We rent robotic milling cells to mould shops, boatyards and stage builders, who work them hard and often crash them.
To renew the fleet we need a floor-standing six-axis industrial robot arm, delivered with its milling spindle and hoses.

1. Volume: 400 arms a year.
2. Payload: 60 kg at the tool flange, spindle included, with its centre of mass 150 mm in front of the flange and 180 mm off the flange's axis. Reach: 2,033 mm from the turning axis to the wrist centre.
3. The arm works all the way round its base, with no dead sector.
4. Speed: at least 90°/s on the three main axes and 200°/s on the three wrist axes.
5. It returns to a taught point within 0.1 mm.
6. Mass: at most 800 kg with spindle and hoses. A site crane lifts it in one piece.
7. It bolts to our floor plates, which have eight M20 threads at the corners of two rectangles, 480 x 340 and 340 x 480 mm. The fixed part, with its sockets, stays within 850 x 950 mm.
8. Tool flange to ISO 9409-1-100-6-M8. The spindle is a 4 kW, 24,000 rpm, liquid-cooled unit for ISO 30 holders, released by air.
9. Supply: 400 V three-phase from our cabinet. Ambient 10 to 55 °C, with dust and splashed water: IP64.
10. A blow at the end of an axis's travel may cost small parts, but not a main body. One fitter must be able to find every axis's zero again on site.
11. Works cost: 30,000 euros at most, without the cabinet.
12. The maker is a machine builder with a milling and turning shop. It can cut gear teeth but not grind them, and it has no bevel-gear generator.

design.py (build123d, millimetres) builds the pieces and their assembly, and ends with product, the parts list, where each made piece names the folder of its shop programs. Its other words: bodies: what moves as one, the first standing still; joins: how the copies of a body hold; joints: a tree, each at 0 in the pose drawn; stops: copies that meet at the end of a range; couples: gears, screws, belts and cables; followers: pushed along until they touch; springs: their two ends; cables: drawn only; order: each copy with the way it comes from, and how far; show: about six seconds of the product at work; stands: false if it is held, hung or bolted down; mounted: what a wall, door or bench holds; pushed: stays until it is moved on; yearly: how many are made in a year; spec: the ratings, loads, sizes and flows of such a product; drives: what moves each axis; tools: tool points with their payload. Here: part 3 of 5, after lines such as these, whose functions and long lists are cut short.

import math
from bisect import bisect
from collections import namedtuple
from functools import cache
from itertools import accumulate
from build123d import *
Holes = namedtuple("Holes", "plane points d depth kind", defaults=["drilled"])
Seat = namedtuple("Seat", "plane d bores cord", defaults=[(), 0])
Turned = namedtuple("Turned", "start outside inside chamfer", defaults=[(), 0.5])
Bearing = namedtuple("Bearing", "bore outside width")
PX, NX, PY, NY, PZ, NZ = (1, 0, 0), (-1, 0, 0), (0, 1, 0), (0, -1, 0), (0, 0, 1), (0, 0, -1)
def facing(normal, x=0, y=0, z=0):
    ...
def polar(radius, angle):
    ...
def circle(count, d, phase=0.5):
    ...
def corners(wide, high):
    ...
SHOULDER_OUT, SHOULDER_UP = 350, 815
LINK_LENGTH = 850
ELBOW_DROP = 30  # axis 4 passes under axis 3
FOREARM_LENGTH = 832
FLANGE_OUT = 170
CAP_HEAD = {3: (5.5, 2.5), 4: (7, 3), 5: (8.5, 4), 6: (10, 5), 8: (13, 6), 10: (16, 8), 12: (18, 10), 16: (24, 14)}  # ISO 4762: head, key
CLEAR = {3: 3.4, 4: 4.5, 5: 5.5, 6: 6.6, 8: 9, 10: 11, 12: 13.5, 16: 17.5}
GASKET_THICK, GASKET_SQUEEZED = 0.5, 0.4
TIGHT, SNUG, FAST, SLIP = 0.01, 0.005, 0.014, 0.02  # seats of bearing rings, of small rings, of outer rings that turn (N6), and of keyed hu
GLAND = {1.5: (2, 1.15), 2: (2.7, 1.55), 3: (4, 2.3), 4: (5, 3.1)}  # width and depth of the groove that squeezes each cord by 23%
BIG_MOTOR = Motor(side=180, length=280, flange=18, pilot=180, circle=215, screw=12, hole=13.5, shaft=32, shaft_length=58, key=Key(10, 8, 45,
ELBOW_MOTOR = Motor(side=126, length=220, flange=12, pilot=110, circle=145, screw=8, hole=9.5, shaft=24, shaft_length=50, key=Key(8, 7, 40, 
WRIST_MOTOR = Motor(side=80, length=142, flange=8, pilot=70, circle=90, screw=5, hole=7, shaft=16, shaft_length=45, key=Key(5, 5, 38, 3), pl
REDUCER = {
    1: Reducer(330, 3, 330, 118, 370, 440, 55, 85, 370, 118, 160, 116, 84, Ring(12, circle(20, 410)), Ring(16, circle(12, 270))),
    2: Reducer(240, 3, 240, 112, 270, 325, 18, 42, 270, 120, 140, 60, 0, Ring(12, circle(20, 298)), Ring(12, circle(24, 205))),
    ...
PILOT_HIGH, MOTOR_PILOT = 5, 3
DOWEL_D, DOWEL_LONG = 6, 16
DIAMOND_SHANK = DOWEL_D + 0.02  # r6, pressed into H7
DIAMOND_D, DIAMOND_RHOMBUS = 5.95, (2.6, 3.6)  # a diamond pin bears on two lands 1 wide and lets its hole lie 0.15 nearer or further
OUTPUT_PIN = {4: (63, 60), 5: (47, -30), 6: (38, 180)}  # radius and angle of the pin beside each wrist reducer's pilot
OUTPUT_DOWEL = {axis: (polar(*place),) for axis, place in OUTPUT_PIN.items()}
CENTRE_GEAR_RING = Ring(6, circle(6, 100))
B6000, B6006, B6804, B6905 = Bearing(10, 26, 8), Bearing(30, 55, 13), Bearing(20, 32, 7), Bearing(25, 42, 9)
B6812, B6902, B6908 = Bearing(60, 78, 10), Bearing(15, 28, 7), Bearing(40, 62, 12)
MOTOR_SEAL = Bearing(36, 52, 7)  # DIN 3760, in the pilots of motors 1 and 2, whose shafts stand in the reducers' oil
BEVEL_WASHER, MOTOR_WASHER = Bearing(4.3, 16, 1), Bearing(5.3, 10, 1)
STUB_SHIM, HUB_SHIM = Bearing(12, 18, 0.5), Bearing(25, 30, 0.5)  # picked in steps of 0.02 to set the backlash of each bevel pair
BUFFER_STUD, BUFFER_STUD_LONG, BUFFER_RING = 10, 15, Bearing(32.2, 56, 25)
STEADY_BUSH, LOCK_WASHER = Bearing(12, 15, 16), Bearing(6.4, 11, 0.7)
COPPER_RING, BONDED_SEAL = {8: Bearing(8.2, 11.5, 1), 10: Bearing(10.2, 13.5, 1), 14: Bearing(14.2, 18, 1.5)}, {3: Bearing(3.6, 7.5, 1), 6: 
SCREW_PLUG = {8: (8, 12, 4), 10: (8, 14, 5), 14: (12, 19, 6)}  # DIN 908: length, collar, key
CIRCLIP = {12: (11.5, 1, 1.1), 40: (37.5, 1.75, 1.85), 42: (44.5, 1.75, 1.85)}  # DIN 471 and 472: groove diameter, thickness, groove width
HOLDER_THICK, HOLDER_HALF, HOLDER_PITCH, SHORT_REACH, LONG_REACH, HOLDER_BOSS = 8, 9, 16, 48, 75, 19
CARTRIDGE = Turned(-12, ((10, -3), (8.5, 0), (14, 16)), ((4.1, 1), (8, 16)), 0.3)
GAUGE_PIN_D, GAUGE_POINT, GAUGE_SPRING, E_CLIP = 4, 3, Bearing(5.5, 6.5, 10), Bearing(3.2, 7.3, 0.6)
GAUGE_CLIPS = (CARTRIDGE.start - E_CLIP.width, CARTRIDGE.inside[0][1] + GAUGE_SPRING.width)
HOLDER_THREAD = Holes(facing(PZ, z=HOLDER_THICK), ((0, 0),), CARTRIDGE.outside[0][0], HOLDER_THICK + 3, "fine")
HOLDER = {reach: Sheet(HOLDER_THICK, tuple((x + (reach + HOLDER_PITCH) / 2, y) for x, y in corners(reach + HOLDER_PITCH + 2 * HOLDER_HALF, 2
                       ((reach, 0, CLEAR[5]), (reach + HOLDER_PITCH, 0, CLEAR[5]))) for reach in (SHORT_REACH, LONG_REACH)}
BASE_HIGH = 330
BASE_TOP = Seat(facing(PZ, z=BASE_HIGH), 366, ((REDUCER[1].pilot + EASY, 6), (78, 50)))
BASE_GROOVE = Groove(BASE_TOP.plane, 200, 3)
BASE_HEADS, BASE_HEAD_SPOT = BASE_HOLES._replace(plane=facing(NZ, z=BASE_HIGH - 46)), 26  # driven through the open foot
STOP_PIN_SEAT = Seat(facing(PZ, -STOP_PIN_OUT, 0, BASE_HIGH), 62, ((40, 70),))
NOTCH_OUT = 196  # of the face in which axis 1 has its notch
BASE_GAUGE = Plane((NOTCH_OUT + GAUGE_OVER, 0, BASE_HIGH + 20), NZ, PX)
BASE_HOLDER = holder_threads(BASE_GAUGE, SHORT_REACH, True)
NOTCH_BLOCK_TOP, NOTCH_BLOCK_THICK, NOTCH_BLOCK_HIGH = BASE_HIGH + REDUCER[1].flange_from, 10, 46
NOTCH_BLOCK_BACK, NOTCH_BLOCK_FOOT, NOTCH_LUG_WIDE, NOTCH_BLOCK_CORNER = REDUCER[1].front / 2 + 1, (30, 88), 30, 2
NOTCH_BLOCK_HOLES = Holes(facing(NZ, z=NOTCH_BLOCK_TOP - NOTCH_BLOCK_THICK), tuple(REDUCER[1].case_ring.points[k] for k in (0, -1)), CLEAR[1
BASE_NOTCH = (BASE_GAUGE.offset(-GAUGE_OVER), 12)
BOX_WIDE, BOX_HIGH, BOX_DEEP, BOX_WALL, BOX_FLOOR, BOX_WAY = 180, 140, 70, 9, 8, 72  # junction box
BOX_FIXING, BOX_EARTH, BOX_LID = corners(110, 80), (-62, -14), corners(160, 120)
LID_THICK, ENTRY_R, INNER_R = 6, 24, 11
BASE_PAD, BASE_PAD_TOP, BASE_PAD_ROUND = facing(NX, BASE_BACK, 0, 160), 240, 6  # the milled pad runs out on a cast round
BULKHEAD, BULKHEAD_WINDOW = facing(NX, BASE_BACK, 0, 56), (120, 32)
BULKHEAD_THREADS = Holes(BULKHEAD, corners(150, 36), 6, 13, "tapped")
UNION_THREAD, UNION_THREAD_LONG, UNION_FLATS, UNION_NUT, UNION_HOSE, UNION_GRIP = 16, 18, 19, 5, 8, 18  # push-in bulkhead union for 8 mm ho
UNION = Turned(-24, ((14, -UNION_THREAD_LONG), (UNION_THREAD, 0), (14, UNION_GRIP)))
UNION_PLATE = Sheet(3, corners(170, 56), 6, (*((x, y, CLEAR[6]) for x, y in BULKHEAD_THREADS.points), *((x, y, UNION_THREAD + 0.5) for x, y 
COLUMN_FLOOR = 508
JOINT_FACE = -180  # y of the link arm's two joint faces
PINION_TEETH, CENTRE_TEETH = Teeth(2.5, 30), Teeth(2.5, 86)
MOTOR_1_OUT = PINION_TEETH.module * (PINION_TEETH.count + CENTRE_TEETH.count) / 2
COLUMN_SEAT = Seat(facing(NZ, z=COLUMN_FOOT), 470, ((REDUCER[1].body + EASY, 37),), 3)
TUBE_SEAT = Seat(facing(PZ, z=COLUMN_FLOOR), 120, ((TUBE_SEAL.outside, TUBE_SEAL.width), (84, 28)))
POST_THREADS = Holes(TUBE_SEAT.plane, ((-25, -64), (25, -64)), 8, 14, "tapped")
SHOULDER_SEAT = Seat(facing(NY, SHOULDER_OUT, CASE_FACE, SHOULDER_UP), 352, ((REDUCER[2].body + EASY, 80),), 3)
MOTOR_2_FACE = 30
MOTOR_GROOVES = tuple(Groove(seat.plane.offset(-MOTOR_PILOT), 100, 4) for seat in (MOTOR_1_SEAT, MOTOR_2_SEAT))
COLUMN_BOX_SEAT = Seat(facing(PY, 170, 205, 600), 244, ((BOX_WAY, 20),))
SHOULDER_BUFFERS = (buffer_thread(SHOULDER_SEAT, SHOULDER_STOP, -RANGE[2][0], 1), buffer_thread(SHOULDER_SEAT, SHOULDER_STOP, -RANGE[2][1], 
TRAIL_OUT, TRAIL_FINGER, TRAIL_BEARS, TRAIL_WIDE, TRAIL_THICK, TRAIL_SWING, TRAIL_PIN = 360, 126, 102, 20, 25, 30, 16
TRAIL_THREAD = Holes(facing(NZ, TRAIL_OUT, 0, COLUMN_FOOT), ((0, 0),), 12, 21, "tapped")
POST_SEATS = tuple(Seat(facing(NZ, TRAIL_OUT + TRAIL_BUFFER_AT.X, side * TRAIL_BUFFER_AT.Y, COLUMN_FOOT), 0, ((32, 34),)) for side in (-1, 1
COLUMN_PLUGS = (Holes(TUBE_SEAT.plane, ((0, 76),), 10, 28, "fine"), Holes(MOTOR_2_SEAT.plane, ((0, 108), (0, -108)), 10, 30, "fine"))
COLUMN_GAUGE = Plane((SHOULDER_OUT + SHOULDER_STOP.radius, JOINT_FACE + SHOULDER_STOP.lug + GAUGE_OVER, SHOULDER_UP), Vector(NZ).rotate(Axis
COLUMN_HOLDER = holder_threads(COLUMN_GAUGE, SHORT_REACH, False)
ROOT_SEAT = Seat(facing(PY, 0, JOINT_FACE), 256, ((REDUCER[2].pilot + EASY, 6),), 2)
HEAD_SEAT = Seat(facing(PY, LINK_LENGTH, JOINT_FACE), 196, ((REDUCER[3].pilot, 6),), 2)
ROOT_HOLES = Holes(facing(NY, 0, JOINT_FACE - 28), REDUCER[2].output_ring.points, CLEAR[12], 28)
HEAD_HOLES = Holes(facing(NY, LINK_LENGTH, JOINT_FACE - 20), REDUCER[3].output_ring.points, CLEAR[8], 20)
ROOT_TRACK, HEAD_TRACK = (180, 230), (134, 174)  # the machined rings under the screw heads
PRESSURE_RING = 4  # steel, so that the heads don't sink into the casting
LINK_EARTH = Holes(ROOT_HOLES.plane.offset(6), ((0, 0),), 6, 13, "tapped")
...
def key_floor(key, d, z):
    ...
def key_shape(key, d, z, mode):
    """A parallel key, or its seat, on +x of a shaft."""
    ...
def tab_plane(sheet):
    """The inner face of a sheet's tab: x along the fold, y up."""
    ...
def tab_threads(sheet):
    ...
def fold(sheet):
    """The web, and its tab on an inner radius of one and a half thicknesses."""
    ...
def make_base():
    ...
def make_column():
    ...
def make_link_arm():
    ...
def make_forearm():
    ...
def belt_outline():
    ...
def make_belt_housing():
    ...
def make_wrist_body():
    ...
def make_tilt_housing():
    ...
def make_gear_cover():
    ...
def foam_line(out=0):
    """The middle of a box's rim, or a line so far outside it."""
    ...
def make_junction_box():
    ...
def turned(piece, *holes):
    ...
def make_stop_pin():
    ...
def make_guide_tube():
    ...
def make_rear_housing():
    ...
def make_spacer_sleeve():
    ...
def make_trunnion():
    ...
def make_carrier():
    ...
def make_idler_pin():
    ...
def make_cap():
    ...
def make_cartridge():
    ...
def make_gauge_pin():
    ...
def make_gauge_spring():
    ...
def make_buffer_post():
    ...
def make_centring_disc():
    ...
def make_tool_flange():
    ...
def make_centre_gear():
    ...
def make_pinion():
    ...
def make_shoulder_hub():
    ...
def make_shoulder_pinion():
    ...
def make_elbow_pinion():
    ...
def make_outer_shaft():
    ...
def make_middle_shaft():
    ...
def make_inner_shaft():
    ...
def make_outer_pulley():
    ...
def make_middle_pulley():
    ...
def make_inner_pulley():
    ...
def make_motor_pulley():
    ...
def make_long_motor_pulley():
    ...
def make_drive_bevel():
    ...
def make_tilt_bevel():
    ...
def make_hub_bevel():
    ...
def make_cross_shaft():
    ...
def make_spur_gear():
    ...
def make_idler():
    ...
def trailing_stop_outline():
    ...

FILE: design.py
def make_trailing_stop():
    with BuildPart() as lever:
        extrude(trailing_stop_outline(), TRAIL_THICK, dir=PZ)
        machine(Seat(facing(PZ, z=TRAIL_THICK), 0, ((TRAIL_PIN, TRAIL_THICK + 1),)))
    return lever.part


def notch_block_outlines():
    """Its foot and its lug, on the face that lies against the reducer."""
    outlines = []
    for deep, wide in (NOTCH_BLOCK_FOOT, (NOTCH_OUT - NOTCH_BLOCK_BACK, NOTCH_LUG_WIDE)):
        with BuildSketch(facing(NZ, NOTCH_BLOCK_BACK + deep / 2, 0, NOTCH_BLOCK_TOP)) as outline:
            RectangleRounded(deep, wide, NOTCH_BLOCK_CORNER)
        outlines.append(outline.sketch.face())
    return outlines


def make_notch_block():
    foot, lug = notch_block_outlines()
    with BuildPart() as part:
        extrude(foot, NOTCH_BLOCK_THICK)
        extrude(lug, NOTCH_BLOCK_HIGH)
        drill(NOTCH_BLOCK_HOLES)
        notch(*BASE_NOTCH)
    return part.part


def finger_outline():
    with BuildSketch() as outline:
        Polygon(*FINGER, align=None)
        fillet([outline.vertices().sort_by_distance(FINGER[k])[0] for k in (2, 3, 7)], FINGER_ROUND)
    return outline.sketch.face()


def make_notch_finger():
    with BuildPart() as finger:
        extrude(finger_outline(), FINGER_WIDE / 2, both=True)
        drill(FINGER_HOLES)
        notch(*FINGER_NOTCH)
    return finger.part


def block_outline(box):
    (x0, y0, z0), (_, y1, z1) = box
    with BuildSketch(facing(PX, x0, (y0 + y1) / 2, (z0 + z1) / 2)) as outline:
        RectangleRounded(y1 - y0, z1 - z0, BLOCK_CORNER)
    return outline.sketch.face()


def make_adapter():
    with BuildPart() as adapter:
        extrude(block_outline(ADAPTER_BOX), ADAPTER_BOX[1][0] - ADAPTER_BOX[0][0])
        machine(ADAPTER_SEAT)
        spot_face(ADAPTER_HOLES, 14, 60)
        spot_face(ADAPTER_STUDS, 11)
        drill(ADAPTER_HOLES, ADAPTER_PIN, ADAPTER_THREADS, ADAPTER_DOWELS, BRACKET_THREADS, ADAPTER_STUDS)
    return adapter.part


def make_spindle_plate():
    with BuildPart() as plate:
        extrude(block_outline(SPINDLE_PLATE_BOX), SPINDLE_PLATE_BOX[1][0] - SPINDLE_PLATE_BOX[0][0])
        for holes in (PLATE_HOLES, SPINDLE_HOLES):
            spot_face(holes, 14, 10)
            drill(holes)
        spot_face(PLATE_STUD, 11)
        drill(*PLATE_DOWELS, PLATE_STUD)
    return plate.part


def pressure_ring_outline(holes, track):
    with BuildSketch() as outline:
        Circle(track[1] / 2 - 1)
        Circle(track[0] / 2 + 1, mode=Mode.SUBTRACT)
        with Locations(*holes.points):
            Circle(holes.d / 2, mode=Mode.SUBTRACT)
    return outline.sketch


def make_shoulder_ring():
    with BuildPart() as ring:
        extrude(pressure_ring_outline(ROOT_HOLES, ROOT_TRACK), PRESSURE_RING, dir=PZ)
    return ring.part


def make_elbow_ring():
    with BuildPart() as ring:
        extrude(pressure_ring_outline(HEAD_HOLES, HEAD_TRACK), PRESSURE_RING, dir=PZ)
    return ring.part


def make_cap_ring():
    with BuildPart() as ring:
        extrude(pressure_ring_outline(CAP_HOLES, CAP_TRACK), CAP_RING, dir=PZ)
    return ring.part


def gauge_holder(reach):
    with BuildPart() as holder:
        fold(HOLDER[reach])
        drill(HOLDER_THREAD)
    return holder.part


def make_gauge_holder():
    return gauge_holder(SHORT_REACH)


def make_long_gauge_holder():
    return gauge_holder(LONG_REACH)


def folded(sheet):
    with BuildPart() as part:
        fold(sheet)
    return part.part


def make_tool_bracket():
    return folded(TOOL_BRACKET)


def make_hose_post():
    return folded(HOSE_POST)


def make_deck_plate():
    return folded(DECK_PLATE)


def make_mast():
    return folded(MAST)


def make_board_lid():
    return folded(BOARD_LID)


def make_union_plate():
    return folded(UNION_PLATE)


def socket_window():
    with BuildSketch() as window:
        with Locations(MOTOR_SOCKET_AT):
            RectangleRounded(*MOTOR_SOCKET_CUT, 3)
    return window.sketch


def make_connector_plate():
    with BuildPart() as plate:
        fold(CONNECTOR_PLATE)
        extrude(socket_window(), LID_THICK, mode=Mode.SUBTRACT)
        drill(SOCKET_THREADS)
    return plate.part


def gasket_outline():
    with BuildSketch() as outline:
        add(oval(Plane.XY, COVER_R, COVER_END_R, COVER_LONG))
        for x, y, d in (*((x, 0, d) for x, d in COVER_ROOMS), *((x, y, CLEAR[5]) for x, y in COVER_SCREWS), *((x, y, CLEAR[4]) for x, y in COVER_DOWELS.points)):
            with Locations((x, y)):
                Circle(d / 2, mode=Mode.SUBTRACT)
    return outline.sketch


def make_cover_gasket():
    with BuildPart() as gasket:
        extrude(gasket_outline(), GASKET_THICK, dir=PZ)
    return gasket.part


def belt_gasket_outline():
    with BuildSketch() as outline:
        add(belt_outline())
        for k, (y, z) in WRIST_MOTOR_AT.items():
            SlotCenterPoint((y / 2, -z / 2), (y, -z), BELT_POCKET[k], mode=Mode.SUBTRACT)
        with Locations(*BACK_THREADS.points, *BACK_DOWELS.points):
            Circle(CLEAR[6] / 2, mode=Mode.SUBTRACT)
    return outline.sketch


def make_belt_gasket():
    with BuildPart() as gasket:
        extrude(belt_gasket_outline(), GASKET_THICK, dir=PZ)
    return gasket.part


def make_resolver_board():
    with BuildPart() as board:
        with BuildSketch():
            Rectangle(BOARD_WIDE, BOARD_HIGH)
            with Locations(*BOARD_HOLES):
                Circle(BOARD_HOLE_D / 2, mode=Mode.SUBTRACT)
        extrude(amount=BOARD_THICK)
    return board.part


# ---- Bought parts

def hexagon(across, low, high, mode=Mode.SUBTRACT):
    with BuildSketch(Plane.XY.offset(low)) as flats:
        RegularPolygon(across / 2, 6, major_radius=False)
    extrude(flats.sketch, high - low, mode=mode)


@cache
def make_screw(d, length):
    head, key = CAP_HEAD[d]
    with BuildPart() as screw:
        turn(((0, -length), (d - 1, -length), (d, 0.5 - length), (d, 0), (head, 0), (head, 0.9 * d), (head - 0.2 * d, d), (0, d)))
        hexagon(key, 0.45 * d, d)
    return screw.part


def make_set_screw(d, length):
    with BuildPart() as screw:
        turn(((0, -length), (d - 1.2, -length), (d, 0.6 - length), (d, 0), (0, 0)))
        hexagon(d / 2, -2, 0)
    return screw.part


def make_shoulder_screw():
    with BuildPart() as screw:
        lathe(Turned(-18, ((12, 0), (TRAIL_PIN - 0.05, TRAIL_THICK + 0.2), (24, TRAIL_THICK + 11))))
        hexagon(8, TRAIL_THICK + 5, TRAIL_THICK + 11)
    return screw.part


def make_screw_plug(d):
    long, collar, key = SCREW_PLUG[d]
    with BuildPart() as plug:
        lathe(Turned(-long, ((d, 0), (collar, 3))))
        hexagon(key, 3 - key, 3)
    return plug.part


def make_union_nut():
    with BuildPart() as nut:
        hexagon(UNION_FLATS, 0, UNION_NUT, Mode.ADD)
        rod(UNION_THREAD, 0, UNION_NUT, mode=Mode.SUBTRACT)
    return nut.part


def make_dowel(d, length):
    return turned(Turned(0, ((d, length),), chamfer=d / 10))


def make_diamond_pin():
    """The round shank is below z = 0; the head is relieved along x, the line of centres."""
    (x, y), half, lead = DIAMOND_RHOMBUS, DOWEL_LONG / 2, DOWEL_D / 10
    with BuildPart() as pin:
        with BuildSketch():
            Polygon((x, 0), (0, y), (-x, 0), (0, -y), align=None)
        extrude(amount=half)
        turn(((0, -1), (DIAMOND_D, -1), (DIAMOND_D, half - 2 * lead), (DIAMOND_D - lead, half), (0, half)), mode=Mode.INTERSECT)
        rod(DIAMOND_SHANK, -half, 0)
        chamfer(pin.edges().group_by(Axis.Z)[0], lead)
    return pin.part


def make_key(key):
    with BuildPart() as part:
        with BuildSketch():
            SlotOverall(key.length, key.width)
        extrude(amount=key.high)
        chamfer(part.edges().filter_by(Axis.Z, reverse=True), 0.2)
    return part.part


def make_ring(outside, bore, width):
    with BuildPart() as ring:
        rod(outside, 0, width, bore=bore)
    return ring.part


def make_washer(size):
    return make_ring(size.outside, size.bore, size.width)


def make_steady_bush():
    return make_ring(STEADY_BUSH.outside + 0.04, STEADY_BUSH.bore + 0.06, STEADY_BUSH.width)


def make_o_ring(d, cord):
    with BuildPart() as ring:
        Torus((d + cord) / 2, cord / 2)
    return ring.part


def make_lid_seal():
    line = foam_line().outer_wire().moved(Pos(Z=-BOX_DEEP))
    with BuildPart() as cord:
        with BuildSketch(Plane(line @ 0, z_dir=line % 0)):
            Circle(FOAM_CORD / 2)
        sweep(path=line)
    return cord.part


RING_TERMINAL_HOLE = 6.4  # hole in the ring
RING_TERMINAL_B = 12  # ring's outer diameter
RING_TERMINAL_T = 1  # ring thickness
RING_TERMINAL_F = 13  # from the stud's axis to the sleeve
RING_TERMINAL_H = 13.5  # sleeve length
RING_TERMINAL_BARREL = 5.6  # barrel's outer diameter; its bore is BARREL - 2 T
RING_TERMINAL_BARRELL = 6.2  # barrel length
RING_TERMINAL_SLEEVE = 6.7  # sleeve diameter before crimping


def make_ring_terminal_terminal():
    with BuildPart() as terminal:
        with BuildSketch():
            Circle(RING_TERMINAL_B / 2)
            with Locations((RING_TERMINAL_F / 2 - 0.1, 0)):
                Rectangle(RING_TERMINAL_F - 0.2, 0.85 * RING_TERMINAL_BARREL)  # the neck, which runs into the barrel
            Circle(RING_TERMINAL_HOLE / 2, mode=Mode.SUBTRACT)
        extrude(amount=RING_TERMINAL_T)
        with BuildSketch(Plane.YZ.offset(RING_TERMINAL_F - 0.8)):
            with Locations((0, RING_TERMINAL_BARREL / 2)):
                Circle(RING_TERMINAL_BARREL / 2)
                Circle(RING_TERMINAL_BARREL / 2 - RING_TERMINAL_T, mode=Mode.SUBTRACT)
        extrude(amount=RING_TERMINAL_BARRELL)
    return terminal.part


def make_ring_terminal_sleeve():
    with BuildPart() as sleeve:
        with BuildSketch(Plane.YZ.offset(RING_TERMINAL_F)):
            with Locations((0, RING_TERMINAL_BARREL / 2)):
                Circle(RING_TERMINAL_SLEEVE / 2)
                Circle(RING_TERMINAL_BARREL / 2 + 0.03, mode=Mode.SUBTRACT)
        extrude(amount=RING_TERMINAL_H)
        fillet(sleeve.edges().filter_by(GeomType.CIRCLE).group_by(Axis.X)[-1].sort_by(SortBy.RADIUS)[-1], 0.2)
    return sleeve.part


def raceway(bearing, over=0):
    d, w = bearing.bore + 0.33 * (bearing.outside - bearing.bore) + over, bearing.width
    return [(d, 0), (d, 0.25 * w), (d + 0.5 * w, 0.5 * w), (d, 0.75 * w), (d, w)]


def make_bearing_ring(bearing, outer):
    edge, over = (bearing.outside, 0.06) if outer else (bearing.bore, 0)
    with BuildPart() as ring:
        turn([(edge, 0), *raceway(bearing, over), (edge, bearing.width)])
    return ring.part


def make_lip_seal(seal):
    """The air side lies on z = 0."""
    d, outside, w = seal
    h = outside - d
    with BuildPart() as ring:
        turn([(d + a * h, b * w) for a, b in ((0.22, 0), (0.93, 0), (1, 0.1), (1, 0.9), (0.93, 1), (0.72, 1), (0.72, 0.28), (0.36, 0.28), (0.36, 0.95), (0.2, 0.95))] + [(d - 1.2, 0.72 * w)])
    return ring.part


def make_circlip(d):
    groove, thick, _ = CIRCLIP[d]
    way = 1 if groove < d else -1
    back = groove / 2 + way * (0.08 * d + 0.8)
    with BuildPart() as clip:
        with BuildSketch():
            Circle(max(groove / 2, back))
            Circle(min(groove / 2, back), mode=Mode.SUBTRACT)
            with Locations((groove / 2, 0)):
                Rectangle(d / 2, d / 8, mode=Mode.SUBTRACT)
        extrude(amount=thick)
    return clip.part


def make_belt(axis):
    """HTD 5M, round a pulley at the origin and one on +x."""
    span, r = BELT_SPAN[axis], PULLEY_TEETH * BELT_PITCH / (2 * math.pi)

    def at(s, inward):
        half, s = divmod(s, span + math.pi * r)
        x, y = (s, r - inward) if s < span else tuple(Vector(span, 0) + polar(r - inward, 90 - math.degrees((s - span) / r)))[:2]
        return (span - x, -y) if half else (x, y)

    tooth = ((-1.45, 0.57), (-1.2, 1.8), (-0.5, 2.5), (0.5, 2.5), (1.2, 1.8), (1.45, 0.57))
    with BuildPart() as belt:
        with BuildSketch():
            SlotCenterPoint((span / 2, 0), (span, 0), 2 * r + 2.4)
            Polygon(*[at((k + 0.5) * BELT_PITCH + u, h) for k in range(BELT_TEETH[axis]) for u, h in tooth][::-1], align=None, mode=Mode.SUBTRACT)
        extrude(amount=BELT_WIDE / 2, both=True)
    return belt.part


def make_buffer(stop):
    """Its steel plate and stud are drawn as one with the polyurethane"""
    return turned(Turned(-BUFFER_STUD_LONG, ((BUFFER_STUD, 0), (stop.d, stop.long)), chamfer=1))


def make_e_clip():
    with BuildPart() as clip:
        rod(E_CLIP.outside, 0, E_CLIP.width, bore=E_CLIP.bore)
        skim(Plane.XY, 0, -1.35, E_CLIP.outside, 1.35)
    return clip.part


def make_blind_grommet(d):
    return turned(Turned(-10, ((d + 0.6, 0), (d + 5, 2)), ((d - 5, 0), (0, 2))))


def make_grommet(ways):
    return turned(Turned(0, ((BOX_WAY + 0.8, BOX_FLOOR),)), *(Holes(facing(PZ, z=BOX_FLOOR), ((x, y),), d, BOX_FLOOR) for x, y, d in ways))


def clamp_holes(clamp):
    bores, grip = clamp
    half = bores[-1][0] / 2 + 5.5
    return Holes(facing(PZ, z=grip), ((-half, 0), (half, 0)), CLAMP_SLEEVE + 0.3, grip)


def conduit_clamp(clamp):
    """It stands on z = 0, and the conduit runs along y. Its two halves are drawn as one"""
    d, high = clamp[0][-1]
    r = d / 2 + CLAMP_WALL
    with BuildPart() as part:
        with BuildSketch(Plane.XZ):
            with BuildLine():
                Polyline((-r, high), (-r, 0), (r, 0), (r, high))
                ThreePointArc((r, high), (0, high + r), (-r, high))
            make_face()
            for bore, at in clamp[0]:
                with Locations((0, at)):
                    Circle(bore / 2, mode=Mode.SUBTRACT)
        extrude(amount=CLAMP_THICK / 2, both=True)
        fillet(part.edges().filter_by(Axis.Y, reverse=True), 2)
        for side in (PX, NX):  # the seam of the halves
            skim(facing(side, side[0] * (r - 1), 0, high), -CLAMP_THICK, -0.5, CLAMP_THICK, 0.5)
        spot_face(clamp_holes(clamp), 11, r)
        drill(clamp_holes(clamp))
    return part.part


def make_link_clamp():
    return conduit_clamp(LINK_CLAMP)


def make_hose_clamp():
    return conduit_clamp(HOSE_CLAMP)


def make_harness_clamp():
    return conduit_clamp(HARNESS_CLAMP)


def make_bundle_clamp():
    return conduit_clamp(BUNDLE_CLAMP)


def make_clamp_sleeve(clamp):
    return make_ring(CLAMP_SLEEVE, CLEAR[6], clamp[1])


def make_nose_cap():
    return turned(Turned(-4, ((B6905.outside + 0.5, 0),), ((38, -1.5), (0, 0))))


def make_standoff():
    with BuildPart() as pillar:
        hexagon(5.5, 0, STANDOFF_HIGH, Mode.ADD)
        rod(3, 0, STANDOFF_HIGH, mode=Mode.SUBTRACT)
    return pillar.part


def make_motor_socket():
    wide, high = MOTOR_SOCKET_CUT
    with BuildPart() as socket:
        pad(facing(PZ, z=SOCKET_FLANGE), 140, 43, 4, SOCKET_FLANGE, top=0)
        pad(facing(PZ, z=28), wide + 4, high + 5, 4, 25, top=0)
        pad(facing(NZ, z=-16), wide - 4, high - 4, 3, 17, top=0)
        pad(facing(NZ, z=12), wide - 4, high - 3, 3, 20, top=0, mode=Mode.SUBTRACT)
        drill(Holes(facing(PZ, z=SOCKET_FLANGE), MOTOR_SOCKET_SCREWS, CLEAR[4], SOCKET_FLANGE))
    return socket.part


def make_round_socket(size):
    with BuildPart() as socket:
        pad(facing(PZ, z=SOCKET_FLANGE), size.screws + 9, size.screws + 9, 4, SOCKET_FLANGE, top=0)
        lathe(Turned(-16, ((size.cut - 4, 2), (size.cut - 1, 24)), ((0, 8), (size.cut - 7, 24))))
        drill(Holes(facing(PZ, z=SOCKET_FLANGE), corners(size.screws, size.screws), CLEAR[4], SOCKET_FLANGE))
    return socket.part


def make_union():
    """The collet and O-ring in each end are drawn as one with the body"""
    with BuildPart() as union:
        lathe(UNION)
        hexagon(UNION_FLATS, 0, UNION_NUT, Mode.ADD)
        rod(UNION_HOSE - 2, UNION.start, 0, mode=Mode.SUBTRACT)
        for low in (UNION.start, 0):
            rod(UNION_HOSE, low, low + UNION_GRIP, mode=Mode.SUBTRACT)
    return union.part


def motor_plugs(motor):
    """The mouths of the power plug and the resolver plug."""
    return [facing(PX, motor.side / 2 + 1.2 * motor.plug, side * 0.19 * motor.side, 0.5 * motor.plug + 4 - motor.length) for side in (1, -1)]


def motor_holes(motor):
    return Holes(facing(NZ, z=-motor.flange), circle(4, motor.circle), motor.hole, motor.flange)


def make_motor_case(motor):
    """The flange lies on z = 0 and the shaft points up."""
    side, long, journal = motor.side, motor.length, motor.shaft + 4
    corner = motor.circle / math.sqrt(8) - CAP_HEAD[motor.screw][0] / 2 - 2
    with BuildPart() as case:
        with BuildSketch():
            Rectangle(side, side)
            Circle(motor.circle / 2 + 1.15 * motor.screw, mode=Mode.INTERSECT)
        extrude(amount=-motor.flange)
        with BuildSketch() as frame:
            Rectangle(side, side)
            with Locations(*corners(2 * corner + side, 2 * corner + side)):
                RectangleRounded(side, side, motor.screw, mode=Mode.SUBTRACT)
        extrude(frame.sketch, 4 - long)
        pad(facing(NZ, z=-long), 0.84 * side, 0.84 * side, 0.28 * side, 5, top=0)
        rod(motor.pilot - 0.04, 0, MOTOR_PILOT)
        for at in motor_plugs(motor):
            rod(motor.plug - 1, -1.3 * motor.plug, 0, at)
        turn(((0, 3), (journal + 0.1, 3), (journal + 0.1, -0.08 * long), (0.84 * side, -0.08 * long), (0.84 * side, -0.8 * long), (journal + 0.1, -0.8 * long),
              (journal + 0.1, -0.85 * long), (0.55 * side, -0.85 * long), (0.55 * side, -0.97 * long), (0, -0.97 * long)), mode=Mode.SUBTRACT)
        if motor == BIG_MOTOR:
            rod(MOTOR_SEAL.outside, MOTOR_PILOT - MOTOR_SEAL.width, MOTOR_PILOT, mode=Mode.SUBTRACT)
        drill(motor_holes(motor))
    return case.part


def make_motor_rotor(motor):
    long, journal = motor.length, motor.shaft + 4
    with BuildPart() as rotor:
        lathe(Turned(-0.96 * long, ((journal, 0.1 - 0.8 * long), (journal + 6, -0.6 * long), (0.54 * motor.side, -0.12 * long), (journal + 6, -0.1 - 0.08 * long), (journal, MOTOR_SHOULDER), (motor.shaft, motor.shaft_length))))
        key_shape(motor.key, motor.shaft, motor.shaft_length - 2 - motor.key.length / 2, Mode.ADD)
    return rotor.part


def make_motor_ring(motor, which):
    outside, bore, low, high = {"stator": (0.84, 0.54 * motor.side + 1, 0.62, 0.1), "brake": (0.84, motor.shaft + 11, 0.8, 0.65), "resolver": (0.55, motor.shaft + 5, 0.95, 0.85)}[which]
    with BuildPart() as ring:
        rod(outside * motor.side, -low * motor.length, -high * motor.length, bore=bore)
    return ring.part


def reducer_races(r):
    """Section and heights of the two output bearings."""
    size = round(0.05 * r.core + 2)
    return size, (-r.lip - 7 - size, 2 - r.core_length)


def make_reducer_bearing(axis):
    r = REDUCER[axis]
    size = reducer_races(r)[0]
    return make_ring(r.core + size, r.core - size, size)


def make_reducer_seal(axis):
    return make_lip_seal(Bearing(REDUCER[axis].core, REDUCER[axis].core + 10, 4))


def make_reducer_case(axis):
    """The output face lies on z = 0 and looks up."""
    r = REDUCER[axis]
    size, races = reducer_races(r)
    front, floor = -r.lip - 1, -r.core_length - 0.5
    back = [(r.input + 0.1, -r.length), (r.input + 0.1, floor), (r.core + 1, floor)] if r.core_length < r.length else [(r.core + 1, -r.length)]
    with BuildPart() as case:
        turn([(r.core + 10, front), (r.front - 0.04, front), (r.front - 0.04, -r.flange_from), (r.flange, -r.flange_from), (r.flange, -r.flange_to), (r.body - 0.04, -r.flange_to),
              (r.body - 0.04, -r.length), *back, (r.core + 1, front - 4), (r.core + 10, front - 4)])
        for z in races:
            rod(r.core + size, z, z + size, mode=Mode.SUBTRACT)
        spot_face(Holes(facing(PZ, z=-r.flange_to), r.case_ring.points, 0, 0), CLEAR[r.case_ring.screw], r.flange_to - r.flange_from)
        if axis in (2, 3):  # open to the oil behind it
            drill(Holes(facing(NZ, z=-r.length), circle(6, 0.75 * r.core), 0.25 * r.core, r.length - r.core_length))
    return case.part


def output_threads(axis):
    ring = REDUCER[axis].output_ring
    return Holes(Plane.XY, ring.points, ring.screw, 2.2 * ring.screw, "tapped")


def make_reducer_output(axis):
    r = REDUCER[axis]
    size, races = reducer_races(r)
    middle = -r.core_length / 2
    with BuildPart() as carrier:
        rod(r.core, -r.core_length, 0)
        rod(r.output, -r.lip, 0)
        rod(r.pilot - 0.04, 0, PILOT_HIGH)
        for z in races:
            rod(r.core + 2, z - 0.04, z + size + 0.04, mode=Mode.SUBTRACT, bore=r.core - size - 0.06)
        rod(r.input + 0.1, -r.core_length, PILOT_HIGH if axis == 5 else -8, mode=Mode.SUBTRACT)
        rod(r.input + 9, middle - 3.1, middle + 3.1, mode=Mode.SUBTRACT)
        if r.bore:
            rod(r.bore, -9, 0, mode=Mode.SUBTRACT)
            rod(r.pilot - 7, 0, PILOT_HIGH, mode=Mode.SUBTRACT)
        drill(output_threads(axis)._replace(kind="drilled"))
        if axis in OUTPUT_DOWEL:
            drill(Holes(Plane.XY, OUTPUT_DOWEL[axis], DOWEL_D, DOWEL_LONG / 2))
    return carrier.part


# The input of each reducer: where its shoulder or end lies, its spline, and how long a stub it has (0: a socket)
REDUCER_INPUT = {1: (BASE_HIGH - CENTRE_GEAR_AT - 2, None, 0), 2: (-REDUCER[2].length, SHOULDER_SPLINE, 0), 3: (-REDUCER[3].length, ELBOW_SPLINE, 0),
                 4: (-REDUCER[4].length, OUTER_SPLINE, 0), 5: (PILOT_HIGH - STUB_SHIM.width, INNER_SPLINE, 11), 6: (STUB_SHIM.width - REDUCER[6].length - 1, INNER_SPLINE, -19)}


def input_threads(axis):
    end, _, stub = REDUCER_INPUT[axis]
    if axis == 1:
        return Holes(facing(NZ, z=end), CENTRE_GEAR_RING.points, CENTRE_GEAR_RING.screw, 14, "tapped")
    return Holes(facing(PZ if stub > 0 else NZ, z=end + stub), ((0, 0),), 4, 10, "tapped")


def make_reducer_input(axis):
    r, (end, spline, stub) = REDUCER[axis], REDUCER_INPUT[axis]
    with BuildPart() as shaft:
        rod(r.input, *((-r.length, end) if stub > 0 else (end, -9)), bore=r.bore)
        rod(r.input + 8, -r.core_length / 2 - 3, -r.core_length / 2 + 3, bore=r.bore)
        if stub:
            rod(tip(spline), *sorted((end, end + stub)))
            tooth_gaps(spline, *sorted((end, end + stub)))
        elif spline:
            spline_socket(spline, end, end + SOCKET_DEEP)
        if stub or not spline:
            drill(input_threads(axis)._replace(kind="drilled"))
    return shaft.part


SPINDLE_THREADS = Holes(facing(NX, -SPINDLE_SIDE / 2, 0, SPINDLE_HOLES.plane.origin.Z), SPINDLE_HOLES.points, 8, 14, "tapped")


def make_spindle():
    with BuildPart() as housing:
        with BuildSketch(Plane.XY.offset(SPINDLE_FOOT)) as body:
            Rectangle(SPINDLE_SIDE, SPINDLE_SIDE - 4)
            chamfer(body.vertices().group_by(Axis.X)[-1], 26)
            chamfer(body.vertices().group_by(Axis.X)[0], 3)
        extrude(amount=SPINDLE_TOP - SPINDLE_FOOT)
        chamfer(housing.edges().group_by(Axis.Z)[-1], 3)
        lathe(Turned(SPINDLE_NOSE, ((68, SPINDLE_FOOT - 6), (84, SPINDLE_FOOT + 2)), chamfer=2))
        pad(facing(NY, 2, 2 - SPINDLE_SIDE / 2, -58), 22, 40, 2, 1, top=1)  # rating plate
        for x, y in SPINDLE_PLUGS:  # two differently keyed sockets, each with its plug's coupling nut
            turn(((0, -4), (12, -4), (12, 3), (15, 3), (15, SPINDLE_PLUG_HIGH), (0, SPINDLE_PLUG_HIGH)), facing(PZ, x, y, SPINDLE_TOP))
        for union in (SPINDLE_AIR, *SPINDLE_UNIONS):
            rod(13, -1, 3, union)
        rod(6, -1, 1.5, facing(NY, -8, 2 - SPINDLE_SIDE / 2, 58), bore=2.5)  # screw of the top cover
        for x, z, wide, high in SPINDLE_RECESSES:
            pad(facing(NY, x, 2 - SPINDLE_SIDE / 2, z), wide, high, 3, 3, top=0, mode=Mode.SUBTRACT, draft=0)
        turn(((0, SPINDLE_NOSE), (45.1, SPINDLE_NOSE), (45.1, -90), (57, -90), (57, 40), (30.1, 40), (30.1, 62), (0, 62)), mode=Mode.SUBTRACT)
        drill(SPINDLE_THREADS._replace(kind="drilled"), PLATE_DOWELS[1]._replace(plane=SPINDLE_THREADS.plane))
    return housing.part


GAUGE_LINE = SPINDLE_NOSE - 8
TAPER = ((31.75, GAUGE_LINE), (17.6, GAUGE_LINE + 48.4), (0, GAUGE_LINE + 48.4))  # ISO 30, 7 : 24
STUD_THREAD, GRIPPER_TOP = Holes(facing(PZ, z=TAPER[1][1]), ((0, 0),), 12, 24, "tapped"), 56

def make_spindle_shaft():
    with BuildPart() as shaft:
        turn((*TAPER, (0, 60), (30, 60), (30, 39.9), (56, 39.9), (56, -89.9), (45, -89.9), (45, GAUGE_LINE)))
        rod(22, 0, GRIPPER_TOP, STUD_THREAD.plane, Mode.SUBTRACT)
    return shaft.part


def make_spindle_drawbar():
    """Four fingers on the drawbar. Disc springs close them behind the stud's head and pull the taper in; air opens them."""
    with BuildPart() as gripper:
        turn(((0, GRIPPER_TOP), (22, GRIPPER_TOP), (22, 50), (16, 50), (16, 15), (13.4, 15), (11.6, 17), (11.6, 18.3), (13, 19), (13, 50), (0, 50)))
        with BuildSketch():
            Rectangle(24, 1.5)
            Rectangle(1.5, 24)
        extrude(amount=48, mode=Mode.SUBTRACT)
    return gripper.part


def make_pull_stud():
    """DIN 69872, for ISO 30."""
    with BuildPart() as pull:
        turn(((0, -20), (11, -20), (12, -19.5), (12, 0), (17, 0), (17, 4), (9, 5), (9, 17), (13, 19), (13, 22), (10, 24), (0, 24)))
    return pull.part


def make_tool_holder():
    with BuildPart() as holder:
        turn((*TAPER, (0, GAUGE_LINE)))
        lathe(Turned(-232, ((COLLET_THREAD, -220), (36, -170), (46, -165), (40, -161), (46, GAUGE_LINE - 2), (31.75, GAUGE_LINE + 0.01)), ((CUTTER_D - SLIP, -195), (0, 0))))
        drill(STUD_THREAD)
    return holder.part


def make_collet_nut():
    with BuildPart() as nut:
        lathe(Turned(-240, ((COLLET_NUT_D, -220),), ((CUTTER_D, -232), (COLLET_THREAD, -220)), 2))
    return nut.part


def make_cutter():
    with BuildPart() as cutter:
        rod(CUTTER_D, CUTTER_TIP, -195)
        for side in (1, -1):  # two helical flutes
            flute = Face(Wire.make_circle(3.8, Plane((5.5 * side, 0, CUTTER_TIP - 1))))
            add(Solid.extrude_linear_with_rotation(flute, (0, 0, CUTTER_TIP - 1), (0, 0, 50), 200), mode=Mode.SUBTRACT)
    return cutter.part


REEL_THREAD = Holes(Plane.XY, ((0, REEL_LUG),), 8, 12, "tapped")


def make_balancer():
    with BuildPart() as reel:
        turn(((0, 14 - REEL_WIDE), (60, 14 - REEL_WIDE), (REEL_D, 18 - REEL_WIDE), (REEL_D, 10), (30, 14), (26, 10), (18, 10), (18, 17), (0, 17)))
        with BuildSketch():
            SlotCenterPoint((0, REEL_LUG - 20), (0, REEL_LUG), 22)
        extrude(amount=-12)
        rod(12, REEL_D / 2 - 8, REEL_D / 2 + 10, Plane((0, 16, -12), PZ, (1, -0.2, 0)))  # cord guide
        drill(REEL_THREAD)
    return reel.part


# ---- Where the pieces sit

def place(normal, x=0, y=0, z=0):
    return facing(normal, x, y, z).location


def on(frame, *sets, lift=0):
    return [frame * at.location for holes in sets for at in spots(holes, lift)]


def ring_on(frame, points, z):
    return [frame * Pos(x, y, z) for x, y in points]


def meshed(gear, mate, teeth):
    """Turns a gear about its axis until its teeth fall between those of an equal mate."""
    ways = [(a.inverse() * b * Pos(Z=-1)).position for a, b in ((gear, mate), (mate, gear))]
    return gear * Rot(Z=sum(math.degrees(math.atan2(v.Y, v.X)) for v in ways) - 180 / teeth.count)


FLIP = Rot(X=180)
ALONG_ARM, ALONG_NECK, ACROSS_WRIST, ACROSS_TILT = ARM * place(PX), WRIST * place(PX), WRIST * place(PY), TILT * place(PY)
CASE = {1: place(NZ, z=BASE_HIGH), 2: place(NY, SHOULDER_OUT, JOINT_FACE, SHOULDER_UP), 3: ARM * place(NY, 0, JOINT_FACE, ELBOW_DROP),
        4: ALONG_ARM * Pos(Z=FOREARM_LENGTH + WRIST_BACK), 5: TILT * place(NY, y=HEAD_HALF), 6: TILT * place(PX, FLANGE_OUT - TOOL_FLANGE_THICK)}
OUTPUT = {1: CASE[1], 2: LINK * place(NY, 0, JOINT_FACE), 3: LINK * place(NY, LINK_LENGTH, JOINT_FACE),
          4: ALONG_NECK * Pos(Z=WRIST_BACK), 5: WRIST * place(NY, y=HEAD_HALF), 6: TOOL * place(PX, -TOOL_FLANGE_THICK)}
MOTOR = {1: place(NZ, -MOTOR_1_OUT, 0, COLUMN_FLOOR), 2: place(NY, SHOULDER_OUT, MOTOR_2_FACE, SHOULDER_UP), 3: ARM * place(NY, 0, MOTOR_3_FACE, ELBOW_DROP),
         **{k: ARM * place(PX, WRIST_MOTOR_FACE[k], *at) for k, at in WRIST_MOTOR_AT.items()}}
MOTOR_SIZE = {1: BIG_MOTOR, 2: BIG_MOTOR, 3: ELBOW_MOTOR, 4: WRIST_MOTOR, 5: WRIST_MOTOR, 6: WRIST_MOTOR}
STATOR = {k: MOTOR[k] * Rot(Z=plugs) for k, plugs in {1: -90, 2: 180, 3: 0, 4: 0, 5: 0, 6: 0}.items()}
ROTOR = {1: MOTOR[1] * Rot(Z=180 / PINION_TEETH.count), 2: MOTOR[2], 3: MOTOR[3], **{k: MOTOR[k] * Rot(Z=a + 180 / PULLEY_TEETH) for k, a in BELT_ANGLE.items()}}
DRIVE_SHAFT = {k: ALONG_ARM * Rot(Z=a) for k, a in BELT_ANGLE.items()}
SHAFT_PULLEY = {k: DRIVE_SHAFT[k] * Pos(Z=x) * FLIP for k, x in PULLEY_AT.items()}
ROTOR_PULLEY = {k: ROTOR[k] * Pos(Z=MOTOR_SHOULDER) for k in PULLEY}
BELT = {k: DRIVE_SHAFT[k] * Pos(Z=x - BELT_MIDDLE) for k, x in PULLEY_AT.items()}
DRIVE_BEVEL_AT = DRIVE_SHAFT[5] * Pos(Z=FOREARM_LENGTH)
TILT_BEVEL_AT = meshed(WRIST * place(NY), DRIVE_BEVEL_AT, LARGE_BEVEL)
FIRST_HUB_AT = DRIVE_SHAFT[6] * Pos(Z=FOREARM_LENGTH) * FLIP
FIRST_CROSS_AT = meshed(ACROSS_TILT, FIRST_HUB_AT, SMALL_BEVEL)
IDLER_AT = meshed(ACROSS_TILT * Pos(SPUR_STEP), FIRST_CROSS_AT, SPUR_TEETH)
CARRIER_AT = ACROSS_TILT * Pos(2 * SPUR_STEP)
CROSS_AT = (FIRST_CROSS_AT, meshed(CARRIER_AT, IDLER_AT, SPUR_TEETH))
HUB_AT = (FIRST_HUB_AT, meshed(TILT * place(NX, 2 * SPUR_STEP), CROSS_AT[1], SMALL_BEVEL))
INPUT = {1: CASE[1], 2: CASE[2], 3: CASE[3], 4: DRIVE_SHAFT[4] * Pos(Z=FOREARM_LENGTH + WRIST_BACK), 5: TILT_BEVEL_AT * Pos(Z=-HEAD_HALF),
         6: HUB_AT[1] * FLIP * Pos(Z=FLANGE_OUT - TOOL_FLANGE_THICK - 2 * SPUR_STEP)}
BEVEL_WASHERS = [TILT_BEVEL_AT * Pos(Z=bevel_recess(LARGE_BEVEL)[1]), HUB_AT[1] * Pos(Z=bevel_recess(SMALL_BEVEL)[1])]
STUB_SHIMS = [at * Pos(Z=gear.start - STUB_SHIM.width) for at, gear in ((TILT_BEVEL_AT, TILT_BEVEL), (HUB_AT[1], HUB_BEVEL))]
BEARINGS = {  # the places of each size, and the bodies of its inner and outer ring
    B6006: [(ALONG_ARM * Pos(Z=FOREARM_BACK), "shaft 4", "forearm")],
    B6804: [(SHAFT_PULLEY[4] * Pos(Z=PULLEY_LONG - B6804.width), "shaft 5", "shaft 4")],
    B6000: [(SHAFT_PULLEY[5] * Pos(Z=PULLEY_LONG - B6000.width), "shaft 6", "shaft 5")],
    B6908: [(ALONG_NECK * Pos(Z=z), "shaft 5", "wrist") for z in NECK_BEARINGS],
    B6905: [(WRIST * NOSE_SEAT.plane.location * Pos(Z=-NOSE_GROOVE - B6905.width), "shaft 6", "wrist")],
    B6812: [(ACROSS_WRIST * Pos(Z=TRUNNION.outside[0][1]), "wrist", "tilt")],
    B6902: [*((at * Pos(Z=z), *bodies) for at, *bodies in ((ACROSS_WRIST, "cross shaft", "wrist"), (CARRIER_AT, "lay shaft", "tilt")) for z in CROSS_BEARINGS),
            (IDLER_AT * Pos(Z=IDLER.inside[0][1]), "tilt", "idler")],
}
TRAIL = TRAIL_THREAD.plane.location
BUFFER_POSTS, BUFFERS = [seat.plane.location for seat in POST_SEATS], {"Shoulder": on(FLOOR, *SHOULDER_BUFFERS), "Elbow": on(ARM, *ELBOW_BUFFERS)}
PLUGS = on(FLOOR, *COLUMN_PLUGS) + on(ARM, *ELBOW_PORTS) + on(TILT, COVER_PLUG)
GREASE_PLUGS = on(ALONG_ARM, *REAR_PORTS) + on(WRIST, HEAD_PORT) + on(ACROSS_TILT, CAP_PORT) + on(TILT, *TILT_PORTS) + on(ARM, MOUTH_PORT)
GAUGES = {k: frame * plane.location for k, (frame, plane) in enumerate(((FLOOR, BASE_GAUGE), (FLOOR, COLUMN_GAUGE), (ARM, ELBOW_GAUGE), (ARM, MOUTH_GAUGE), (TILT, CHEEK_GAUGE)), 1)}
HOLDER_SCREWS = {k: on(*where, lift=HOLDER_THICK) for k, where in {1: (FLOOR, BASE_HOLDER), 2: (FLOOR, COLUMN_HOLDER), 3: (ARM, ELBOW_HOLDER), 4: (ARM, MOUTH_HOLDER)}.items()}
ADAPTER_PINS, SPINDLE_PINS, BACK_PINS = *(on(TOOL, holes) for holes in PLATE_DOWELS), on(ARM, BACK_DOWELS)
DOWELS = [pins[0] * Pos(Z=-DOWEL_LONG / 2) for pins in (ADAPTER_PINS, SPINDLE_PINS, BACK_PINS)]
# Those of the wrist are pressed into its flanges and slide into the reducers, whose bearings so take no press load
DIAMOND_PINS = [*(OUTPUT[k] * Rot(Z=angle) * Pos(X=radius) * FLIP for k, (radius, angle) in OUTPUT_PIN.items()), ADAPTER_PINS[1], SPINDLE_PINS[1] * Rot(Z=90), BACK_PINS[1]]
CONNECTOR_BOX, BOARD_BOX = BASE_PAD.location, COLUMN_BOX_SEAT.plane.location
SOCKETS = CONNECTOR_BOX * Pos(Z=BOX_DEEP + LID_THICK)
UNIONS = BULKHEAD.offset(UNION_PLATE.thick).location
BOARD = BOARD_BOX * place(NZ, z=BOX_DEEP - STANDOFF_HIGH)
POST, DECK_TOP, BRACKET = TUBE_SEAT.plane.location, ARM * Pos(Z=DECK), TOOL * BRACKET_THREADS.plane.location
MAST_AT = ARM * place(NY, y=tab_threads(DECK_PLATE).plane.origin.Y)
FLANGE, SPINDLE = TOOL * place(PX), TOOL * Pos(SPINDLE_OUT)
LINK_CLAMPS = [LINK * threads.plane.location * Rot(Z=90) for threads in CLAMP_THREADS]
HOSE_CLAMPS = [POST * tab_threads(HOSE_POST).plane.location * Pos(POST_HALF, POST_CLAMPS[0][0]), ARM * SADDLE_THREADS[0].plane.location,
               *(BRACKET * tab_plane(TOOL_BRACKET).location * Pos(along, BRACKET_CLAMP_OUT) * Rot(0, 180, 90) for along in BRACKET_CLAMPS)]
HARNESS_CLAMPS = [POST * tab_plane(HOSE_POST).location * Pos(POST_HALF, POST_CLAMPS[1][0]) * Rot(Y=180), ARM * SADDLE_THREADS[1].plane.location]
BUNDLE_CLAMPS = [POST * tab_plane(HOSE_POST).location * Pos(POST_HALF, POST_CLAMPS[2][0]) * Rot(Y=180)]
BUNDLE_GROMMET = POST * Pos(Z=POST_CLAMPS[2][0] + BOX_FLOOR / 2) * Rot(Z=90) * FLIP
EARTHS = {body: on(frame, hole, lift=LOCK_WASHER.width)[0] * Rot(Z=angle) for body, frame, hole, angle in (  # each terminal lies between two serrated washers
    ("base", CONNECTOR_BOX, BOX_EARTH_HOLE, 90), ("column", BOARD_BOX, BOX_EARTH_HOLE, 90), ("link arm", LINK, LINK_EARTH, 0), ("forearm", ARM, FOREARM_EARTH, 0))}
O_RINGS = {  # what each seals against, the body that carries it, and its groove
    "output 1": ("base", FLOOR, BASE_GROOVE), "case 1": ("column", FLOOR, mouth(COLUMN_SEAT)), "motor 1": ("column", FLOOR, MOTOR_GROOVES[0]),
    "output 2": ("link arm", LINK, mouth(ROOT_SEAT)), "case 2": ("column", FLOOR, mouth(SHOULDER_SEAT)), "motor 2": ("column", FLOOR, MOTOR_GROOVES[1]),
    "output 3": ("link arm", LINK, mouth(HEAD_SEAT)), "case 3": ("forearm", ARM, mouth(ELBOW_SEAT)),
    "output 4": ("wrist", WRIST, mouth(NECK_SEAT)), "case 4": ("forearm", ALONG_ARM, REAR_GROOVE),
    "output 5": ("wrist", WRIST, mouth(DISC_SEAT)), "case 5": ("tilt", ACROSS_TILT, CAP_GROOVE),
    "trunnion": ("wrist", WRIST, mouth(TRUNNION_SEAT)), "case 6": ("tilt", TILT, mouth(TILT_SEAT)),
}

Screws = namedtuple("Screws", "d length body places")
LINKS = ("base", "column", "link arm", "forearm", "wrist", "tilt", "flange")
CASE_BODY = {1: "column", 2: "column", 3: "forearm", 4: "forearm", 5: "tilt", 6: "tilt"}
OUTPUT_BODY = {1: "base", 2: "link arm", 3: "link arm", 4: "wrist", 5: "wrist", 6: "flange"}
MOTOR_BODY = {k: "column" if k < 3 else "forearm" for k in MOTOR}
GAUGE_BODY = CASE_BODY | {1: "base"}
INPUT_BODY = {1: "centre gear", 2: "rotor 2", 3: "rotor 3", 4: "shaft 4", 5: "input 5", 6: "input 6"}
SCREWS = {
    "case 1": Screws(12, 50, "column", ring_on(CASE[1], REDUCER[1].case_ring.points[1:-1], -REDUCER[1].flange_from)),
    "notch block": Screws(12, 60, "column", on(FLOOR, NOTCH_BLOCK_HOLES)),
    **{f"case {k}": Screws(r.case_ring.screw, length, CASE_BODY[k], ring_on(CASE[k], r.case_ring.points, -r.flange_from))
       for k, length in {2: 45, 3: 35, 4: 35, 6: 16}.items() for r in [REDUCER[k]]},
    **{f"motor {k}": Screws(m.screw, {12: 30, 8: 25, 5: 20}[m.screw], MOTOR_BODY[k], on(MOTOR[k], motor_holes(m), lift=MOTOR_WASHER.width * (m == WRIST_MOTOR))) for k, m in MOTOR_SIZE.items()},
    "case 5": Screws(5, 25, "tilt", ring_on(ACROSS_TILT, CAP_HOLES.points, CAP.outside[0][1] + CAP_RING)),
    "output 1": Screws(16, 70, "base", on(FLOOR, BASE_HEADS)),
    "output 2": Screws(12, 50, "link arm", on(LINK, ROOT_HOLES, lift=PRESSURE_RING)),
    "output 3": Screws(8, 35, "link arm", on(LINK, HEAD_HOLES, lift=PRESSURE_RING)),
    "output 4": Screws(5, 20, "wrist", on(OUTPUT[4], output_threads(4), lift=WRIST_FLANGE)),
    "output 5": Screws(5, 20, "wrist", on(OUTPUT[5], output_threads(5), lift=WRIST_FLANGE)),
    "output 6": Screws(5, 20, "flange", on(FLANGE, FLANGE_HOLES)),
    "centre gear": Screws(6, 25, "centre gear", on(Pos(Z=CENTRE_GEAR_AT), CENTRE_GEAR_HOLES)),
    **{f"holder {k}": Screws(5, 16, GAUGE_BODY[k], places) for k, places in HOLDER_SCREWS.items()},
    "belt housing": Screws(6, 20, "forearm", on(ARM, BELT_HOUSING_HOLES)),
    "tilt bevel": Screws(4, 10, "input 5", [BEVEL_WASHERS[0] * Pos(Z=BEVEL_WASHER.width)]),
    "hub bevel": Screws(4, 10, "input 6", [BEVEL_WASHERS[1] * Pos(Z=BEVEL_WASHER.width)]),
    "retainers": Screws(4, 10, "forearm", on(ARM, RETAINER_THREADS, lift=BEVEL_WASHER.width)),
    "trunnion": Screws(4, 30, "wrist", on(ACROSS_WRIST, TRUNNION_HOLES)),
    "carrier": Screws(4, 16, "tilt", on(CARRIER_AT, CARRIER_HOLES)),
    "notch finger": Screws(4, 16, "tilt", on(TILT, FINGER_HOLES)),
    "gear cover": Screws(5, 30, "tilt", on(TILT, COVER_HOLES)),
    "adapter": Screws(8, 40, "flange", on(TOOL, ADAPTER_HOLES)),
    "spindle plate": Screws(8, 50, "flange", on(TOOL, PLATE_HOLES)),
    "spindle": Screws(8, 45, "flange", on(TOOL, SPINDLE_HOLES)),
    "spare": Screws(6, 12, "flange", on(TOOL, ADAPTER_STUDS, PLATE_STUD)),
    "tool bracket": Screws(6, 16, "flange", on(TOOL, BRACKET_THREADS, lift=TOOL_BRACKET.thick)),
    "hose post": Screws(8, 16, "column", on(FLOOR, POST_THREADS, lift=HOSE_POST.thick)),
    "deck plate": Screws(8, 20, "forearm", on(ARM, DECK_THREADS, lift=DECK_PLATE.thick)),
    "mast": Screws(6, 16, "forearm", on(DECK_TOP, tab_threads(DECK_PLATE), lift=MAST.thick)),
    "balancer": Screws(8, 20, "forearm", on(MAST_AT * Pos(*REEL_AT), REEL_THREAD, lift=MAST.thick)),
    **{f"link clamp {n}": Screws(6, 90, "link arm", on(at, clamp_holes(LINK_CLAMP))) for n, at in enumerate(LINK_CLAMPS, 1)},
    **{f"hose clamp {n}": Screws(6, 60 if body == "forearm" else 55, body, on(at, clamp_holes(HOSE_CLAMP)))
       for n, (at, body) in enumerate(zip(HOSE_CLAMPS, ("column", "forearm", "flange", "flange")), 1)},
    **{f"harness clamp {n}": Screws(6, 45 if body == "forearm" else 40, body, on(at, clamp_holes(HARNESS_CLAMP))) for n, (at, body) in enumerate(zip(HARNESS_CLAMPS, ("column", "forearm")), 1)},
    "bundle clamp 1": Screws(6, 100, "column", on(BUNDLE_CLAMPS[0], clamp_holes(BUNDLE_CLAMP))),
    **{f"{body} earth": Screws(6, long, body, [at * Pos(Z=RING_TERMINAL_T + LOCK_WASHER.width)]) for (body, at), long in zip(EARTHS.items(), (20, 20, 12, 12))},
    **{f"{body} box": Screws(6, 20, body, ring_on(at, BOX_FIXING, BOX_FLOOR + BONDED_SEAL[6].width)) for at, body in ((CONNECTOR_BOX, "base"), (BOARD_BOX, "column"))},
    **{f"{body} lid": Screws(5, 16, body, on(at, BOX_THREADS, lift=LID_THICK)) for at, body in ((CONNECTOR_BOX, "base"), (BOARD_BOX, "column"))},
    "sockets": Screws(4, 10, "base", ring_on(SOCKETS, SOCKET_SCREWS, SOCKET_FLANGE)),
    "union plate": Screws(6, 12, "base", on(FLOOR, BULKHEAD_THREADS, lift=UNION_PLATE.thick)),
    "standoffs": Screws(3, 12, "column", ring_on(BOARD_BOX, BOARD_HOLES, BOX_DEEP + LID_THICK + BONDED_SEAL[3].width)),
    "board": Screws(3, 6, "column", ring_on(BOARD, BOARD_HOLES, BOARD_THICK)),
}


def screw_places(d, length):
    return [at for s in SCREWS.values() if s[:2] == (d, length) for at in s.places]


def o_ring_place(key):
    _, frame, (plane, _, cord) = O_RINGS[key]
    return frame * plane.location * Pos(Z=-GLAND[cord][1] / 2)


def o_ring_places(d, cord):
    return [o_ring_place(key) for key, (_, _, ring) in O_RINGS.items() if ring[1:] == (d, cord)]


def sleeve_places(clamp, frames):
    return [at for frame in frames for at in ring_on(frame, clamp_holes(clamp).points, 0)]


def races(axis):
    return [CASE[axis] * Pos(Z=z) for z in reducer_races(REDUCER[axis])[1]]


def seal_place(axis):
    return CASE[axis] * place(NZ, z=-REDUCER[axis].lip - 1)


def set_screw_place(hub, piece, z, length):
    return hub * place(PY, 0, piece.inside[0][0] / 2 + length, z)


def key_place(shaft, piece, key, z):
    return shaft * key_floor(key, piece.outside[0][0], z).location


if __name__ == "__main__":
    assembly = Compound(children=[
        FLOOR * make_base(),  # Base-1
        FLOOR * make_column(),  # Column-1
        LINK * make_link_arm(),  # Link arm-1
        ARM * make_forearm(),  # Forearm-1
        ARM * make_belt_housing(),  # Belt housing-1
        ARM * BACK_SEAT.plane.location * make_belt_gasket(),  # Belt gasket-1
        ALONG_ARM * make_rear_housing(),  # Rear housing-1
        WRIST * make_wrist_body(),  # Wrist body-1
        TILT * make_tilt_housing(),  # Tilt housing-1
        TILT * make_gear_cover(),  # Gear cover-1
        TILT * SUPPORT_SEAT.plane.location * make_cover_gasket(),  # Cover gasket-1
        ACROSS_TILT * make_cap(),  # Cap-1
        ACROSS_TILT * Pos(Z=CAP.outside[0][1]) * make_cap_ring(),  # Cap ring-1
        FLANGE * make_tool_flange(),  # Tool flange-1
        STOP_PIN_SEAT.plane.location * make_stop_pin(),  # Stop pin-1
        Pos(Z=BASE_HIGH - BASE_TOP.bores[0][1]) * make_guide_tube(),  # Guide tube-1
        TRAIL * Pos(Z=0.1) * make_trailing_stop(),  # Trailing stop-1
        Pos(Z=CENTRE_GEAR_AT) * make_centre_gear(),  # Centre gear-1
        ROTOR[1] * make_pinion(),  # Pinion-1
        ROTOR[2] * make_shoulder_hub(),  # Shoulder hub-1
        ROTOR[2] * make_shoulder_pinion(),  # Shoulder pinion-1
        ROTOR[3] * make_elbow_pinion(),  # Elbow pinion-1
        DRIVE_SHAFT[4] * make_outer_shaft(),  # Outer shaft-1
        DRIVE_SHAFT[5] * make_middle_shaft(),  # Middle shaft-1
        DRIVE_SHAFT[6] * make_inner_shaft(),  # Inner shaft-1
        SHAFT_PULLEY[4] * make_outer_pulley(),  # Outer pulley-1
        SHAFT_PULLEY[5] * make_middle_pulley(),  # Middle pulley-1
        SHAFT_PULLEY[6] * make_inner_pulley(),  # Inner pulley-1
        ROTOR_PULLEY[5] * make_long_motor_pulley(),  # Long motor pulley-1
        *[ROTOR_PULLEY[k] * make_motor_pulley() for k in (4, 6)],  # Motor pulley
        DRIVE_BEVEL_AT * make_drive_bevel(),  # Drive bevel-1
        TILT_BEVEL_AT * make_tilt_bevel(),  # Tilt bevel-1
        *[at * make_hub_bevel() for at in HUB_AT],  # Hub bevel
        *[at * make_cross_shaft() for at in CROSS_AT],  # Cross shaft
        *[at * make_spur_gear() for at in CROSS_AT],  # Spur gear
        IDLER_AT * make_idler(),  # Idler-1
        IDLER_AT * make_idler_pin(),  # Idler pin-1
        ALONG_NECK * make_spacer_sleeve(),  # Spacer sleeve-1
        ACROSS_WRIST * make_trunnion(),  # Trunnion-1
        CARRIER_AT * make_carrier(),  # Carrier-1
        *[at * make_cartridge() for at in GAUGES.values()],  # Cartridge
        *[at * make_gauge_pin() for at in GAUGES.values()],  # Gauge pin
        *[at * Pos(Z=CARTRIDGE.inside[0][1]) * make_gauge_spring() for at in GAUGES.values()],  # Gauge spring
        *[at * Pos(Z=z) * make_e_clip() for at in GAUGES.values() for z in GAUGE_CLIPS],  # E-clip
        *[GAUGES[k] * Pos(Z=-HOLDER_THICK) * make_gauge_holder() for k in (1, 2, 3)],  # Gauge holder
        GAUGES[4] * Pos(Z=-HOLDER_THICK) * make_long_gauge_holder(),  # Long gauge holder-1
        FLOOR * make_notch_block(),  # Notch block-1
        TILT * make_notch_finger(),  # Notch finger-1
        *[at * make_buffer_post() for at in BUFFER_POSTS],  # Buffer post
        LINK * ROOT_HOLES.plane.location * make_shoulder_ring(),  # Shoulder ring-1
        LINK * HEAD_HOLES.plane.location * make_elbow_ring(),  # Elbow ring-1

        *[at * make_junction_box() for at in (CONNECTOR_BOX, BOARD_BOX)],  # Junction box
        CONNECTOR_BOX * Pos(Z=BOX_DEEP) * make_connector_plate(),  # Connector plate-1
        BULKHEAD.location * make_union_plate(),  # Union plate-1
        BOARD_BOX * Pos(Z=BOX_DEEP) * make_board_lid(),  # Board lid-1
        BOARD * make_resolver_board(),  # Resolver board-1
        FLANGE * make_centring_disc(),  # Centring disc-1
        TOOL * make_adapter(),  # Adapter-1
        TOOL * make_spindle_plate(),  # Spindle plate-1
        BRACKET * make_tool_bracket(),  # Tool bracket-1
        POST * make_hose_post(),  # Hose post-1
        DECK_TOP * make_deck_plate(),  # Deck plate-1
        MAST_AT * make_mast(),  # Mast-1
        *[at * make_link_clamp() for at in LINK_CLAMPS],  # Link clamp
        *[at * make_hose_clamp() for at in HOSE_CLAMPS],  # Hose clamp
        *[at * make_harness_clamp() for at in HARNESS_CLAMPS],  # Harness clamp
        BUNDLE_CLAMPS[0] * make_bundle_clamp(),  # Bundle clamp-1
        *[STATOR[k] * make_motor_case(BIG_MOTOR) for k in (1, 2)],  # Main motor case
        *[STATOR[k] * make_motor_ring(BIG_MOTOR, "stator") for k in (1, 2)],  # Main motor stator
        *[STATOR[k] * make_motor_ring(BIG_MOTOR, "brake") for k in (1, 2)],  # Main motor brake
